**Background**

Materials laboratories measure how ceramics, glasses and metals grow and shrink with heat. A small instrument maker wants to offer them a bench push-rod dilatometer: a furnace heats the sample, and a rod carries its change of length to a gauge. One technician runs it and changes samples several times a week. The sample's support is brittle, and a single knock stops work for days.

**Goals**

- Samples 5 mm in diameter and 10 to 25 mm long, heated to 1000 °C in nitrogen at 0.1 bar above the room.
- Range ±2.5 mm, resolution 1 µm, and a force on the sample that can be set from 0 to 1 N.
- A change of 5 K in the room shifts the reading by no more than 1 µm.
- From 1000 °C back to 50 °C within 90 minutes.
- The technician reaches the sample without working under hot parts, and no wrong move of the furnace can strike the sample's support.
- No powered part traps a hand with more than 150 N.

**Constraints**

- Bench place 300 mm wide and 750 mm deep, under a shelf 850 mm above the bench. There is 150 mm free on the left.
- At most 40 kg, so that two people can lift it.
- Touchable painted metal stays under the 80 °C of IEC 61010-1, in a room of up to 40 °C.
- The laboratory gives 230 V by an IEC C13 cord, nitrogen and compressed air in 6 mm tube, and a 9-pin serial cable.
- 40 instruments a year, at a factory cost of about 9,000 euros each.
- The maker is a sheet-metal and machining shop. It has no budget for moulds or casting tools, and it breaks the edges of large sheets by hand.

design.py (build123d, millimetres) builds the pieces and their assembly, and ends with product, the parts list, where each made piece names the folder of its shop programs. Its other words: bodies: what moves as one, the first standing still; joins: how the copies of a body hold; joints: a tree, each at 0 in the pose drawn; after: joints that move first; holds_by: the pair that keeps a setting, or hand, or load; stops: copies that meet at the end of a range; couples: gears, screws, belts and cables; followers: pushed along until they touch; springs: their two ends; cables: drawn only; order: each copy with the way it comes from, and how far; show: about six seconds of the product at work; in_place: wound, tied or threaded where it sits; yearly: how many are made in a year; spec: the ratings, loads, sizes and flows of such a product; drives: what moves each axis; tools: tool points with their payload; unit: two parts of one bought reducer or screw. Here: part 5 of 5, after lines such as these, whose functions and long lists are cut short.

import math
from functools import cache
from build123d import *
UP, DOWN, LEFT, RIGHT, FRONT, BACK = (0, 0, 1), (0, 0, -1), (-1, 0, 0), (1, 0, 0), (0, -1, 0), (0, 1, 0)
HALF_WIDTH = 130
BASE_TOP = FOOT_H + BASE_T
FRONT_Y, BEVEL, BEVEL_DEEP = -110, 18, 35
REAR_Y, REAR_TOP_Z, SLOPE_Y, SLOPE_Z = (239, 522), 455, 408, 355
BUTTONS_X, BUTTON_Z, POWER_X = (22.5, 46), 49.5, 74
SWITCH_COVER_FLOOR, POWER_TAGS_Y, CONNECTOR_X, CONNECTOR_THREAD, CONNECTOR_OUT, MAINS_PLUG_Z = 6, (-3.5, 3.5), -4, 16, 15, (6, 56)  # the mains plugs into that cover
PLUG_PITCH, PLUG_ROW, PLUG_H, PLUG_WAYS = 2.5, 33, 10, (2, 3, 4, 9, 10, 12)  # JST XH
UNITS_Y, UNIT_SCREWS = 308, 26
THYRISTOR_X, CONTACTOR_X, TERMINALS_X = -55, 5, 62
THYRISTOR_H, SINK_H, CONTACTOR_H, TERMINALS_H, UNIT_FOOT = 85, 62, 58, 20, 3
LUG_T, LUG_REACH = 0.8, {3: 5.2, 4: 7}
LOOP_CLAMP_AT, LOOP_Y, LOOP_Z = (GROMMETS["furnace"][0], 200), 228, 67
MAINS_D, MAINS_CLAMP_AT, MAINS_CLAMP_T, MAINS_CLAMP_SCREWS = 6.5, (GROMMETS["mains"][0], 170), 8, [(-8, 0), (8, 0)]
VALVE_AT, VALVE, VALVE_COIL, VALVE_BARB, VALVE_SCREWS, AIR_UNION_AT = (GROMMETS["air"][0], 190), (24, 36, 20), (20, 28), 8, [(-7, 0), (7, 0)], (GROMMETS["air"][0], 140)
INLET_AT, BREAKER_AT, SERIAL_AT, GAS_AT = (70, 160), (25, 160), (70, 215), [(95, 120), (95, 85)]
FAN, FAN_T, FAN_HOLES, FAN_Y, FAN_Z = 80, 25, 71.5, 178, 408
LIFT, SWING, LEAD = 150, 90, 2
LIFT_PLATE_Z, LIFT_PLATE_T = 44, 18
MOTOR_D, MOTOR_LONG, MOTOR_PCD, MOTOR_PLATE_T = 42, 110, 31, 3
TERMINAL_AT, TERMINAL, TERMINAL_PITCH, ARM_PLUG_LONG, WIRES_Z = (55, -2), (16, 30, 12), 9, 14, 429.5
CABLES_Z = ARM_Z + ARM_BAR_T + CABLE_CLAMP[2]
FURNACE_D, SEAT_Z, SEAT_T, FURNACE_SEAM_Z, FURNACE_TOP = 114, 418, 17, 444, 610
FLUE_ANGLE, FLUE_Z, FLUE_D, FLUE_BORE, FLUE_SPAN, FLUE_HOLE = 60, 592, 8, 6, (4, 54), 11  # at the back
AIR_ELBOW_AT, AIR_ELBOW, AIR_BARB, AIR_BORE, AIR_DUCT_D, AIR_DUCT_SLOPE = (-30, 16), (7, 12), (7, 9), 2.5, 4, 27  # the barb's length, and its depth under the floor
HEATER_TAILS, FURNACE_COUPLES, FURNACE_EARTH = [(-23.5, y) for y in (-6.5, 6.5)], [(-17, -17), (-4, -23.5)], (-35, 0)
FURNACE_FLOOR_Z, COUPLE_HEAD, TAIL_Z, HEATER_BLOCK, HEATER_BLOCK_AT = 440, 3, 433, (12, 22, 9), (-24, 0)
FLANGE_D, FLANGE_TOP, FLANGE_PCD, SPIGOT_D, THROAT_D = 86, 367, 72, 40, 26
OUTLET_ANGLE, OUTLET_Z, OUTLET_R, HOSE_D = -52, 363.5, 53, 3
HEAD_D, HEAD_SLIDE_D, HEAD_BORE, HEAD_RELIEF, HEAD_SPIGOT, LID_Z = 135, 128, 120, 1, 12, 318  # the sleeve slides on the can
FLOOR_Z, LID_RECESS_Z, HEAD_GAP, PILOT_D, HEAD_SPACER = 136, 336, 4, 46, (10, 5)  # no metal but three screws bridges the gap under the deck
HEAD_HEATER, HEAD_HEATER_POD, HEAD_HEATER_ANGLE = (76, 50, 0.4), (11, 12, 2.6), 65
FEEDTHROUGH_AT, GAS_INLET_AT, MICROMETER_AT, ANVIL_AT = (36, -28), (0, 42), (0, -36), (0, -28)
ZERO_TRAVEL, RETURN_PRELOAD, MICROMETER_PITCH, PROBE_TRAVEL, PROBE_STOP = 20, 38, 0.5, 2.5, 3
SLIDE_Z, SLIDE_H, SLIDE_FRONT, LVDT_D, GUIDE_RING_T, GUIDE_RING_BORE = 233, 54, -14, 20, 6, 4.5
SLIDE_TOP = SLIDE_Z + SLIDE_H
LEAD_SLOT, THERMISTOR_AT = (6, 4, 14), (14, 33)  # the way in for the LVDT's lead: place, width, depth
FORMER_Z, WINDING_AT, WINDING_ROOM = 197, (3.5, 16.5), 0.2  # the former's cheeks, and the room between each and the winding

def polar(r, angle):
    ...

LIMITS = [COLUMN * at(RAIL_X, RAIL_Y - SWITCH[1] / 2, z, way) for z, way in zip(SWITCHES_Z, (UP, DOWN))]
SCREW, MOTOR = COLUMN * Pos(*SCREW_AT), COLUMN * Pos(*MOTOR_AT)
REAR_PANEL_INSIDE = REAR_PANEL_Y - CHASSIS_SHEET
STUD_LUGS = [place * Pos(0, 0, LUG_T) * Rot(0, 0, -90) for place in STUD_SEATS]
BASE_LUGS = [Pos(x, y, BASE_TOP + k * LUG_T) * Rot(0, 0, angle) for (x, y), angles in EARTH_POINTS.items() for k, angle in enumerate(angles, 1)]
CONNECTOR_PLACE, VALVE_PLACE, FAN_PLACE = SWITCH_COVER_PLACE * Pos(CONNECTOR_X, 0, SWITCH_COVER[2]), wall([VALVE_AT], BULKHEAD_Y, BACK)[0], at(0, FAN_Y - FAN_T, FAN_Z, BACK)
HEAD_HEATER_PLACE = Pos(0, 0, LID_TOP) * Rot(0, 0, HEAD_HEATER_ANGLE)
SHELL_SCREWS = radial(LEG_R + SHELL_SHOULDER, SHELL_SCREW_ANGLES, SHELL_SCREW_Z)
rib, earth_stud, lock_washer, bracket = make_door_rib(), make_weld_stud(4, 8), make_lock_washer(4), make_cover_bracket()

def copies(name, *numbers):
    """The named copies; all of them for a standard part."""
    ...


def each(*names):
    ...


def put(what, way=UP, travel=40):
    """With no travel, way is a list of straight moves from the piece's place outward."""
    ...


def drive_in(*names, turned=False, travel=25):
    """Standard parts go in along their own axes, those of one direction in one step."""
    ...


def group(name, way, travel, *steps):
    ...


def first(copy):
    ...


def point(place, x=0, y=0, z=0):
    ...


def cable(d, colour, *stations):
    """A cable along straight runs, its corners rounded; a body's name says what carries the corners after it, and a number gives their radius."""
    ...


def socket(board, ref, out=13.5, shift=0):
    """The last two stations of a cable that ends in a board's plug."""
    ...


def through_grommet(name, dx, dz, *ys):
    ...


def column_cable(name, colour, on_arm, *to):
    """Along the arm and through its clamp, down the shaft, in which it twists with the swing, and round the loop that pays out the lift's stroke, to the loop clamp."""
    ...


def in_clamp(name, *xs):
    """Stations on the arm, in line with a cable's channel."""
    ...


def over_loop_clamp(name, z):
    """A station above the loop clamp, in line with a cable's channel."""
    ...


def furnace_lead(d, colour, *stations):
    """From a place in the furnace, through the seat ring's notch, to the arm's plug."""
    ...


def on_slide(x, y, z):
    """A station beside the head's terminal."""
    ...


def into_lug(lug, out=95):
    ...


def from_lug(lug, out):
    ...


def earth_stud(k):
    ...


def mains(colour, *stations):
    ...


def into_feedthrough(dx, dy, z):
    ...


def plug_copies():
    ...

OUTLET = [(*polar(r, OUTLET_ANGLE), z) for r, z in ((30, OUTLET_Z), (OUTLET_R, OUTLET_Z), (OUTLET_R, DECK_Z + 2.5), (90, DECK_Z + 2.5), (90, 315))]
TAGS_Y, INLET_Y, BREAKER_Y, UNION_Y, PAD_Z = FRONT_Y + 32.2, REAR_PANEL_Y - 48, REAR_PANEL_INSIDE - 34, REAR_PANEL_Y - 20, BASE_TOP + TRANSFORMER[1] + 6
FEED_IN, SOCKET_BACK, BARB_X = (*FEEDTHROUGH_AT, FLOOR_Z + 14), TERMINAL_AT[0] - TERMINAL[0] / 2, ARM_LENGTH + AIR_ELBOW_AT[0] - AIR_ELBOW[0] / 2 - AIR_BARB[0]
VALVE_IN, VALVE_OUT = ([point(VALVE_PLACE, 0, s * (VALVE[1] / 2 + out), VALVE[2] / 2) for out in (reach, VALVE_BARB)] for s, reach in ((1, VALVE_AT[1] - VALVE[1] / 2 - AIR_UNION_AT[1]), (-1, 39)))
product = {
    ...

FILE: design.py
    # Rails
    #   230 V 5 A: inlet with filter > breaker > terminal block > 4-core cable and keyed plug > power switch (both poles) > terminal block > contactor and both supplies. The power switch stops everything.
    #   100 V 8 A: contactor > thyristor unit > transformer > sheathed 3-core cable > arm connector > heater terminal > heater.
    #   Earth: inlet > its own screw in the base plate > a strap each to door, cabinet, service panel, rear panel, bulkhead and both supplies, and a core through the arm connector to the furnace base.
    #   The rear cover's strap hangs from the top of the rear panel, and is long enough for the cover to be lifted clear.
    #   24 V 3 A: drive supply > lift board J1. It makes 5 V 0.3 A for the control board (J8 > J1), which makes 3.3 V.
    #   15 V 1.7 A: signal supply > signal board J1, which makes its own 5 V and 3.3 V.
    # Loads and sensors
    #   gearmotor (1.06 A up, 0.36 A down): H-bridge, lift board J2, which shorts it to stop. No brake and no encoder: the screw locks itself.
    #   buttons (hold to run): lift board J3, in series with the limit switches on J4 and J5, and live only while the processor allows it.
    #   contactor coil: lift board J6; it drops out when the furnace leaves the lower limit or the processor withdraws its consent.
    #   Past 1112 C (1098 to 1126), or with the guard thermocouple broken, a latch drops it and blocks the thyristor until the power has been switched off.
    #   fan with tacho: lift board J7. It blows forward, at the neck and the jacket's lower vents.
    #   air valve (0.08 A): lift board J10. It meters up to 25 l/min through the heater's bore, which brings the sample from 1000 to 50 C in about 70 minutes.
    #   head heater (0.83 A) and its thermistor: lift board J9; the processor holds the head's lid at 40 C.
    #   control and guard thermocouples: one screened cable from the arm connector to control board J2. Thyristor unit: J5. Computer: J6. Signal board: J4 > J2.
    #   force coil (0.5 A at most), LVDT and head thermistor, by the head terminal, and sample thermocouple: signal board J3, through the feedthrough in the head's floor.
    "cables": [
        mains("brown", (63, INLET_Y, 160), (63, 450, 160), (32, 450, 160), (32, BREAKER_Y, 160)),
        mains("brown", (18, BREAKER_Y, 160), (18, 440, 160), (48, 320, 130), (48, 320, BASE_TOP + TERMINALS_H)),
        mains("blue", (77, INLET_Y, 160), (77, 440, 160), (57, 320, 140), (57, 320, BASE_TOP + TERMINALS_H)),
        mains("green", (70, INLET_Y, 154), (70, 435, 154), *into_lug(BASE_LUGS[0])),
        mains("green", "door", *from_lug(STUD_LUGS[0], 16), point(STUD_LUGS[0], 30, 0, 16), "frame", (80, -66, 205), (108, -52, 160), (108, -52, 72), (108, -18, 72), *into_lug(BASE_LUGS[3], 40)),
        mains("green", *from_lug(STUD_LUGS[1], 34.2), *into_lug(BASE_LUGS[4], 45)), mains("green", *from_lug(STUD_LUGS[2], 28.4), *into_lug(BASE_LUGS[5], 40)),
        mains("green", *from_lug(STUD_LUGS[3], 20), (-112, 440, 200), *into_lug(STUD_LUGS[5], 30)), mains("green", *from_lug(STUD_LUGS[4], 60), *into_lug(BASE_LUGS[2], 45)),
        mains("green", *from_lug(STUD_LUGS[6], 26.4), *into_lug(BASE_LUGS[6], 30)),
        *[mains("green", (16, 267, z), (16, 290, z), *into_lug(lug, 100)) for z, lug in zip((147.5, 265.5), BASE_LUGS[7:])],
        *[cable(1.8, colour, (POWER_X + x, TAGS_Y, BUTTON_Z + z), point(CONNECTOR_PLACE, x / 2, -z * 0.7, -SWITCH_COVER_FLOOR)) for z, colour in zip(POWER_TAGS_Y, ("blue", "brown")) for x in (-4, 4)],
        # the arch lets the plug be drawn, from the door, before the cabinet is lifted
        cable(MAINS_D, "grey", *(point(CONNECTOR_PLACE, z=MAINS_PLUG_Z[1] + out) for out in (0, 24)), (MAINS_CLAMP_AT[0], 62, 80), *((MAINS_CLAMP_AT[0], y, BASE_TOP + MAINS_D / 2) for y in (130, 186)),
              *through_grommet("mains", 0, 0, 222, 256), (68, 276, 32), (68, UNITS_Y - 21, 32)),
        cable(5, "grey", (66, 320, BASE_TOP + TERMINALS_H), (66, 320, 105), (15, 320, 105), (15, 320, BASE_TOP + CONTACTOR_H)),
        mains("brown", (-8, 298, BASE_TOP + CONTACTOR_H), (-8, 298, 122), (-48, 298, 122), (-48, 298, BASE_TOP + THYRISTOR_H)),
        mains("brown", (-48, 320, BASE_TOP + THYRISTOR_H), (-48, 320, 122), (-18, 355, 122), (-18, 355, PAD_Z)),
        mains("blue", (-8, 320, BASE_TOP + CONTACTOR_H), (-8, 320, 112), (-6, 355, 112), (-6, 355, PAD_Z)),
        cable(5, "grey", (76, 302, BASE_TOP + TERMINALS_H), (76, 302, 147.5), (40, 302, 147.5), (40, 267, 147.5)),
        cable(5, "grey", (28, 267, 147.5), (28, 300, 147.5), (28, 300, 265.5), (28, 267, 265.5)),
        column_cable("heater", "grey", in_clamp("heater", SOCKET_BACK, -2.8), *through_grommet("furnace", 0, 1, LOOP_Y, 300), (8, 355, 160), (8, 355, PAD_Z)),
        mains("green", (20, 355, PAD_Z), (20, 355, 135), *into_lug(BASE_LUGS[1], 112)),
        column_cable("thermocouples", "orange", [*in_clamp("thermocouples", SOCKET_BACK, 28), (-0.5, -6.8, CABLES_Z)], over_loop_clamp("thermocouples", 226), (-20, 200, 226), *socket("control", "J2", 22)),
        # cooling air: rear union > valve > shaft > elbow > between heater and protective tube > top plug > flue
        cable(4, "blue", (AIR_UNION_AT[0], UNION_Y, AIR_UNION_AT[1]), *VALVE_IN),
        column_cable("air", "blue", [*((x, AIR_ELBOW_AT[1], FURNACE_FLOOR_Z - AIR_BARB[1]) for x in (BARB_X, 78)), *in_clamp("air", 52, 29), (-0.5, 6.2, CABLES_Z)],
                     over_loop_clamp("air", 228), (VALVE_AT[0], LOOP_Y - 4, VALVE_OUT[0][2]), *VALVE_OUT),
        cable(3, "black", *(point(VALVE_PLACE, z=VALVE[2] + VALVE_COIL[1] + out) for out in (0, 12)), *through_grommet("air", 0, 3, 305, 214), (39, 190, 253), *socket("lift", "J10", 38)),
        # the head heater's two leads, and its thermistor's two
        *[cable(1.3, colour, *(point(HEAD_HEATER_PLACE, r, -k * PLUG_PITCH, 1.5) for r in (HEAD_HEATER[0] / 2 - 1, 80)), (34 + k * PLUG_PITCH, 100, 300), (k * PLUG_PITCH, 180, 200),
                *socket("lift", "J9", 38, k * PLUG_PITCH)) for k, colour in zip((-1.5, -0.5, 0.5, 1.5), ("red", "black", "white", "white"))],
        *[furnace_lead(2.6, "white", (HEATER_BLOCK_AT[0] - 3, y, FURNACE_FLOOR_Z - 5), (-35, y, FURNACE_FLOOR_Z - 5), (-47, y, WIRES_Z)) for _, y in HEATER_TAILS],
        furnace_lead(2.6, "green", *((FURNACE_EARTH[0] - LUG_REACH[3], FURNACE_EARTH[1], z) for z in (FURNACE_FLOOR_Z - 1.8, WIRES_Z))),
        *[furnace_lead(1.5, "orange", (x, y, FURNACE_FLOOR_Z - COUPLE_HEAD), (x, y, 432), (-32, y + 2, 432), (-41, end, 431)) for (x, y), end in zip(FURNACE_COUPLES, (-9.5, -12))],
        cable(3, "red", (0, 267, 147.5), (0, 282, 147.5), *through_grommet("lift", 0, 2, 282, 212), *socket("lift", "J1")),
        cable(3, "red", (0, 267, 265.5), (0, 282, 265.5), *through_grommet("signal", 0, 0, 282, 212), *socket("signal", "J1")),
        cable(3, "black", (CONTACTOR_X, UNITS_Y - 21, 62), (CONTACTOR_X, 268, 62), *through_grommet("lift", 0, -2, 268, 214), *socket("lift", "J6", 18)),
        cable(3, "black", (FAN / 2, FAN_Y - 12, FAN_Z), (FAN / 2 + 12, FAN_Y - 12, FAN_Z), (100, 262, FAN_Z), *through_grommet("control", 0, 3.5, 262, 212), *socket("lift", "J7")),
        cable(3, "black", (-62, UNITS_Y, BASE_TOP + THYRISTOR_H), (-62, UNITS_Y, 132), *through_grommet("control", -3, -2, 288, 212), *socket("control", "J5", 18)),
        cable(3, "grey", (SERIAL_AT[0], REAR_PANEL_INSIDE - 9, SERIAL_AT[1]), (SERIAL_AT[0], 470, SERIAL_AT[1]), *through_grommet("control", 3, -2, 380, 212), *socket("control", "J6")),
        cable(4, "grey", *socket("lift", "J8", 17)[::-1], *socket("control", "J1", 17)), cable(4, "grey", *socket("control", "J4", 17)[::-1], *socket("signal", "J2", 17)),
        *[cable(2, colour, point(MOTOR, 1.5 * s, 11.5, LIFT_PLATE_Z + MOTOR_LONG + 5), point(MOTOR, 1.5 * s, 11.5, 178), (1.25 * s - 12, 180, 178), *socket("lift", "J2", 45, 1.25 * s))
          for s, colour in ((-1, "red"), (1, "black"))],
        cable(2.5, "black", point(LIMITS[0], 10, 0, -4), point(LIMITS[0], 37, 0, -4), (3, 185, 71), *socket("lift", "J5", 20)),
        cable(2.5, "black", point(LIMITS[1], 10, 0, -4), point(LIMITS[1], 28, 0, -4), (-12, 192, 257), *socket("lift", "J4", 33)),
        *[cable(1.6, "orange", (x, TAGS_Y, BUTTON_Z), (x, -55, BUTTON_Z), (60 + 2 * k, 0, 30), (60 + 2 * k, 178, 30), *socket("lift", "J3", 24, (k - 1.5) * PLUG_PITCH))
          for k, x in enumerate(x + tag for x in BUTTONS_X for tag in (-2.5, 2.5))],
        cable(6, "grey", (*FEEDTHROUGH_AT, FLOOR_Z - 30), (*FEEDTHROUGH_AT, 84), (60, 0, 84), (60, 185, 84), (60, 185, 313), *socket("signal", "J3", 40)),
        cable(2, "white", "measuring carriage", (LEAD_SLOT[0], -8, SLIDE_TOP - 12), (LEAD_SLOT[0], -20, SLIDE_TOP - 12), on_slide(0, 0, 20), on_slide(0, 0, 4)),
        cable(1, "red", "measuring carriage", *((THERMISTOR_AT[0], y, SLIDE_Z + THERMISTOR_AT[1]) for y in (SLIDE_FRONT, SLIDE_FRONT - 4)), on_slide(-5, 0, 11), on_slide(-5, 0, 4)),
        # the coil's leads are litz, 55 long: 0.002 N a mm, against the leaves' 0.12, and they ride with the carriage
        *[cable(0.3, "copper wire", "probe", (s, -14.1, FORMER_Z + 16.1), (s, -20, FORMER_Z + 20), "measuring carriage", on_slide(s - 5, -2, -34), on_slide(s - 5, 0, -4)) for s in (-1, 1)],
        cable(1, "grey", "measuring carriage", on_slide(3, 0, -4), on_slide(3, 0, -16), "frame", (22, -48, 212), *into_feedthrough(0, 0, 180)),  # a flat cable, whose bow takes the zero setting
        cable(1, "orange glass fibre braid", (0, 14.5, LID_Z - 2.5), (0, 21, LID_Z - 2.5), (30, 21, LID_Z - 6), (30, -28, LID_Z - 12), *into_feedthrough(3, 0, 250)),
        # purge gas: rear union > head > holder > protective tube > flange > rear union. The thin hose is cemented into the flange.
        cable(6, "white", (*GAS_INLET_AT, FLOOR_Z - 20), (*GAS_INLET_AT, 94), (110, 60, 94), *through_grommet("gas", 2, 0, 130, 330), (GAS_AT[0][0], 440, GAS_AT[0][1]), (GAS_AT[0][0], UNION_Y, GAS_AT[0][1])),
        cable(HOSE_D, "black", 3.1 * HOSE_D, *OUTLET, (84, 0, 200), (106, 60, 140), *through_grommet("gas", -2.8, 2, 130, 330), (GAS_AT[1][0], 470, GAS_AT[1][1]), (GAS_AT[1][0], UNION_Y, GAS_AT[1][1])),
    ],
    "order": [
        first("Base plate-1"), *drive_in("Cover pin", "Lift pin"), put(copies("Foot", 1, 2, 3, 4, 5, 6), DOWN), *drive_in("Foot nut"), put(copies("Post", 1, 2, 3, 4)), put(copies("Post foot screw", 1, 2, 3, 4), DOWN),
        put("Belt guard-1"), *drive_in("Guard screw"), put("Mains clamp-1"), *drive_in("Mains clamp screw"),
        put("Hinge post-1"), *drive_in("Hinge post screw"), put(copies("Lift spacer", 1, 2, 3, 4)),
        *group("lift drive", UP, 80,
               first("Lift plate-1"), put(["Bearing outer ring-1", "Bearing inner ring-1"]), put(["Bearing outer ring-2", "Bearing inner ring-2"]), put("Bearing cap-1"),
               *drive_in("Bearing cap screw"), put("Lead screw-1", UP, 60), put("Bearing spacer-1", DOWN), *drive_in("Bearing nut"), put("Pulley-1", DOWN), *drive_in("Screw pulley set screw", travel=8),
               *group("motor", DOWN, 130, first("Motor plate-1"), *drive_in("Motor plate nut"), put(["Gearmotor-1", "Gearmotor shaft-1"]), *drive_in("Motor screw"), put("Pulley-2", DOWN), *drive_in("Motor pulley set screw", travel=8)),
               {"put": ["Belt-1"], "in_place": "wound"},  # an endless belt, laid over the flanges while the motor is slid in
               *drive_in("Motor plate washer", "Motor plate screw"), put(["Guide rod-1", "Torque rod-1"]), *drive_in("Guide rod screw"), put("Stop collar-1", UP, 200), *drive_in("Stop collar set screw")),
        *drive_in("Lift plate washer", "Lift plate screw"),
        *group("lift carriage", UP, 290,
               first("Lift carriage-1"), put(each("Swing bush", "Stop pin")), put("Torque fork-1"), *drive_in("Fork screw"), put("Lead nut-1", DOWN), put(copies("Lead nut screw", 1, 2, 3, 4), DOWN),
               *drive_in("Detent screw"), put("Detent spring-1"), put("Detent ball-1")),
        put("Swing disc-1", UP, 180),
        *group("limits", BACK, 50,
               first("Switch rail-1"), put(["Limit switch-1", "Limit plunger-1"], FRONT), put(["Limit switch-2", "Limit plunger-2"], FRONT), *drive_in("Limit screw", "Limit nut")),
        *drive_in("Rail screw"),  # both switches are set in their slots once the arm is on
        *group("deck", UP, 290,
               first("Deck-1"),
               *group("column", DOWN, 70, first("Column sleeve-1"), put("Column bush-1", DOWN), put("Column bush-2"), put("Wiper-1")), *drive_in("Sleeve screw"),
               *group("head", DOWN, 220,
                      first("Head lid-1"), put("Couple socket-1", DOWN), *drive_in("Couple socket screw"), put("Lid O-ring-1", DOWN),
                      put(copies("Guide bar", 1, 2), DOWN), put(copies("Bar top seal", 1, 2)), *drive_in("Bar top screw"),
                      put(copies("Head stay", 1, 2), DOWN), put(copies("Stay top seal", 1, 2)), *drive_in("Stay top screw"),
                      *group("measuring train", DOWN, 170,
                             first("Measuring carriage-1"), *drive_in("Root pin"), put(each("Head terminal", "Head thermistor"), FRONT), *drive_in("Head terminal screw"),
                             put(copies("Bar bush", 1, 2), DOWN), put(copies("Bar bush", 3, 4)), put("Guide ring-1", DOWN), put("LVDT coil-1", UP, 60),
                             *group("core", UP, 80, first("Core rod-1"), put("LVDT core-1", UP, 60)),
                             put("Guide ring-2"), *drive_in("LVDT set screw", travel=8),
                             *group("lower yoke", DOWN, 40, first("Yoke-1"), put(copies("Yoke pin", 1, 2), DOWN)), *group("upper yoke", UP, 40, first("Yoke-2"), put(copies("Yoke pin", 3, 4))),
                             put("Leaf spring-1", DOWN), put("Leaf spring-2"),
                             put(copies("Leaf clamp", 1, 2, 5, 6), DOWN), put(copies("Leaf clamp", 3, 4, 7, 8)), *drive_in("Root screw", "Yoke screw"),
                             put("Rod socket-1"), put("Rod plunger-1", FRONT),  # the yoke is held while the socket is tightened
                             *group("force coil", DOWN, 30, first("Coil former-1"), {"put": ["Force winding-1"], "in_place": "wound"}), put(copies("Hanger", 1, 2), DOWN),
                             *group("magnet", DOWN, 50, first("Magnet plate-1"), put("Anvil ball-1"), put("Magnet pot-1"), *drive_in("Pot screw"), put("Force magnet-1"), put("Pole piece-1")),
                             *drive_in("Hanger screw")),
                      put(copies("Return spring", 1, 2), DOWN, 90), put(copies("Spring guide", 1, 2), DOWN, 70),
                      *group("bridge", DOWN, 50,
                             first("Head bridge-1"), put("Micrometer quill-1", DOWN), put("Quill O-ring-1", DOWN), put("Spindle O-ring-1", DOWN),
                             put(["Micrometer sleeve-1", "Micrometer spindle-1"], DOWN, 80), *drive_in("Stem set screw")),
                      *drive_in("Bar foot screw"),
                      {"put": ["Spindle collar-1"], "path": [[0, 0, 12], [0, -60, 0]]}, *drive_in("Spindle set screw"),  # the carriage is held down meanwhile
                      put("Head sleeve-1", DOWN, 280), *drive_in("Head sleeve screw"), *group("head can", DOWN, 180, first("Head can-1"), put("Can O-ring-1")),
                      *group("head floor", DOWN, 100, first("Head floor-1"), put("Floor O-ring-1"), put(["Feedthrough-1", "Gas inlet-1"], DOWN)),
                      put(copies("Stay foot seal", 1, 2), DOWN), *drive_in("Stay foot screw", "Head can screw"),
                      put(["Head heater-1", "Head pilot-1", *copies("Head spacer", 1, 2, 3)])),
               *drive_in("Head screw"),
               *group("catch", DOWN, 30, first("Catch bracket-1"), put("Door magnet-1", FRONT), *drive_in("Door magnet screw")), *drive_in("Catch screw")),
        put(copies("Post top screw", 1, 2, 3, 4)), put("Lift shaft-1", UP, 340), *drive_in("Disc set screw"),
        {"put": ["Shaft collar-1"], "path": [[0, 0, -12], [-70, 0, 0]]}, *drive_in("Shaft collar set screw"), put("Cable bush-1", DOWN, 15), put("Mouth bush-1", UP, 15),
        *group("bulkhead", [[0, 25, 0], [0, 0, 360]], None,
               first("Bulkhead-1"), *drive_in("Bulkhead nut"), *earth_stud(7), *drive_in("Standoff", turned=True), put(copies("Grommet", 1, 2, 3, 4, 5, 6, 7), BACK),
               put(each("Drive supply", "Signal supply", "Air valve"), BACK), *drive_in("Supply screw", "Valve screw"),
               *[step for board in ("Lift board-1", "Control board-1", "Signal board-1")
                 for step in group(board[:-2].lower(), FRONT, 40, first(board), put([plug for plug, on in plug_copies() if on == board], FRONT))],
               *drive_in("Board screw")),
        *drive_in("Bulkhead screw"),
        {"put": ["Loop clamp-1"], "path": [[0, -60, 0], [-110, 0, 0]]},
        {"put": ["Loop clamp cap-1"], "path": [[0, -45, 0], [-110, 0, 0]]}, *drive_in("Loop clamp screw", travel=30),  # on the two cables and the hose, which now lie in the shaft and in their channels
        *[step for k in (1, 2, 3, 4) for step in group(f"bracket {k}", RIGHT, 40, first(f"Cover bracket-{k}"), put(f"Bracket nut-{k}", LEFT))], *drive_in("Bracket screw"),
        put(each("Transformer", "Thyristor sink", "Thyristor unit", "Contactor", "Mains terminal"), UP, 100),
        *drive_in("Transformer screw", "Transformer washer", "Transformer nut", "Unit screw"),
        put(copies("Earth lock washer", 8, 9, 10, 11)), put(copies("Earth lug", 8, 9, 11, 14)), put(copies("Earth lug", 10, 12, 15)), put(copies("Earth lug", 13, 16)),
        *drive_in("Earth washer", "Inlet earth screw", "Earth screw"),  # a strap's other lug goes on its stud as each cover is fitted
        *group("rear panel", BACK, 70,
               first("Rear panel-1"), *drive_in("Rear panel nut"), *earth_stud(5), *earth_stud(6), put(each("Mains inlet", "Gas union", "Outlet union", "Air union"), BACK, 60), put(each("Breaker", "Serial socket"), FRONT),
               put(copies("Jack post", 1, 2), BACK), *drive_in("Inlet screw", "Socket nut", "Panel fitting nut")),
        *drive_in("Rear panel screw"),
        *group("cabinet", UP, 420,
               first("Cabinet cover-1"), *group("cabinet side", RIGHT, 40, first("Cabinet side-1"), *drive_in("Service nut")), put("Fascia-1", FRONT),
               put(copies("Cover lug", 1, 2), RIGHT), put(copies("Panel stud", 1, 2), BACK), *earth_stud(2),
               *group("switch panel", BACK, 40, first("Switch panel-1"), put([*copies("Lift button", 1, 2), "Power switch-1"], FRONT), *drive_in("Button nut", "Power switch nut"),
                      *group("switch cover", BACK, 40, first("Switch cover-1"), put("Switch connector-1", BACK)), *drive_in("Switch cover screw")),
               *drive_in("Panel nut"), put("Badge-1", FRONT), put("Hose grommet-1")),
        *drive_in("Cabinet screw", "Top screw"), {"put": ["Mains plug-1"], "path": [[0, 15, 0], [0, 0, 55], [0, -180, 0]]},  # through the door's opening
        *group("service panel", RIGHT, 40, first("Service panel-1"), *earth_stud(3)), *drive_in("Service screw"),
        *group("door", FRONT, 80,
               first("Door-1"), put("Door strip-1", BACK), put(copies("Door rib", 1, 2), BACK, 60), *earth_stud(1), put(["Hinge leaf-1", "Door leaf-1"], RIGHT), put(["Hinge leaf-2", "Door leaf-2"], RIGHT), *drive_in("Door screw")),
        *drive_in("Hinge screw"),
        *group("fan", UP, 40, first("Fan bracket-1"), *drive_in("Fan nut"), put(["Fan-1", "Fan rotor-1"], FRONT), *drive_in("Fan screw")), *drive_in("Fan bracket screw"),
        *group("rear cover", UP, 460, first("Rear cover-1"), put("Rear side-1", RIGHT), put(copies("Rear lug", 1, 2), RIGHT), *earth_stud(4)),
        *drive_in("Rear cover screw", "Rear lip screw"),
        put("Flange O-ring-1", UP, 210), put("Base flange-1", UP, 210), *drive_in("Flange screw"),
        put("Sample thermocouple-1", UP, 80), put("Push rod-1", UP, 100),
        put("Sample-1"),  # in use it is loaded through the holder's window, with the rod drawn down
        put("Holder tube-1", UP, 230), put("Holder O-ring-1", UP, 230), put("Holder cap-1", UP, 230), put("Bright ring-1", UP, 190), put("Neck O-ring-1", UP, 180), put("Neck-1", UP, 190),
        *group("arm", UP, 160,
               first("Arm-1"), put(each("Arm terminal", "Arm plug")), *drive_in("Terminal screw"), put("Seat ring-1"), *drive_in("Tongue screw"), put("Seat O-ring-1", DOWN),
               put("Protective tube-1"), put("Tube O-ring-1", UP, 150), put("Tube collar-1", UP, 150), *drive_in("Tube collar screw"),
               *group("furnace", UP, 150,
                      first("Furnace base-1"), put("Furnace lock washer-1", DOWN), put("Furnace earth lug-1", DOWN), *drive_in("Furnace earth screw"),
                      put("Air elbow-1", DOWN), put("Felt ring-1"), put("Bottom plug-1"),
                      *group("heater", UP, 40, first("Heater tube-1"), {"put": ["Heater winding-1"], "in_place": "wound"}, put(each("Short tail sleeve", "Long tail sleeve"), DOWN, 160)),
                      put(copies("Furnace thermocouple", 1, 2), DOWN, 100), put("Heater terminal-1", DOWN), *drive_in("Heater terminal screw"), put("Insulation-1", UP, 150), put("Top plug-1"), put("Top board-1"),
                      *group("inner can", UP, 160, first("Inner can-1"), put("Can lid-1", UP, 50)), *drive_in("Can screw"), put("Flue tube-1", (*polar(1, FLUE_ANGLE), 0), 60),
                      put("Furnace shell-1", UP, 170), *[put(f"Shell screw-{k}", Plane(place).z_dir, 25) for k, place in enumerate(SHELL_SCREWS, 1)],
                      put("Lid spacer-1"), put("Furnace lid-1"), *drive_in("Furnace lid screw")),
               *drive_in("Seat set screw")),
        *drive_in("Arm clamp screw", "Arm set screw", travel=12),  # the tongue screws are tightened now too, with the ring in the neck
        put("Cable clamp-1"), put("Cable clamp-2"), *drive_in("Cable clamp screw"), put("Arm cover-1", UP, 60), *drive_in("Arm cover screw", travel=12),
    ],
    "show": [
        {"move": {"lift": LIFT, "fan": 720}, "seconds": 1.4}, {"move": {"swing": SWING, "door": 110}, "seconds": 1},
        {"move": {"micrometer": 7200, "probe": -PROBE_TRAVEL}, "seconds": 0.8}, {"move": {"micrometer": 0, "probe": 0}, "seconds": 0.8},
        {"move": {"swing": 0, "door": 0}, "seconds": 1}, {"move": {"lift": 0, "fan": 1440}, "seconds": 1.4},
    ],
    "spec": {
        "size": [2 * HALF_WIDTH, REAR_Y[1] - FRONT_Y, FURNACE_TOP],
        "grams": 32000,
        "volts": 230, "watts": 900, "hot": {"Heater winding-1": 1050, "Heater tube-1": 1000, "Head heater-1": 45},
        "flows": [{"of": "nitrogen", "bar": 0.1, "in": [*GAS_INLET_AT, FLOOR_Z - 18], "out": [*polar(FLANGE_D / 2 - 2, OUTLET_ANGLE), OUTLET_Z], "bore": 2}],
        "work": [{"drive": "motor shaft", "by": "motor", "out": "lift", "travel": LIFT, "newtons": 195, "rated": 360}],
    },
}
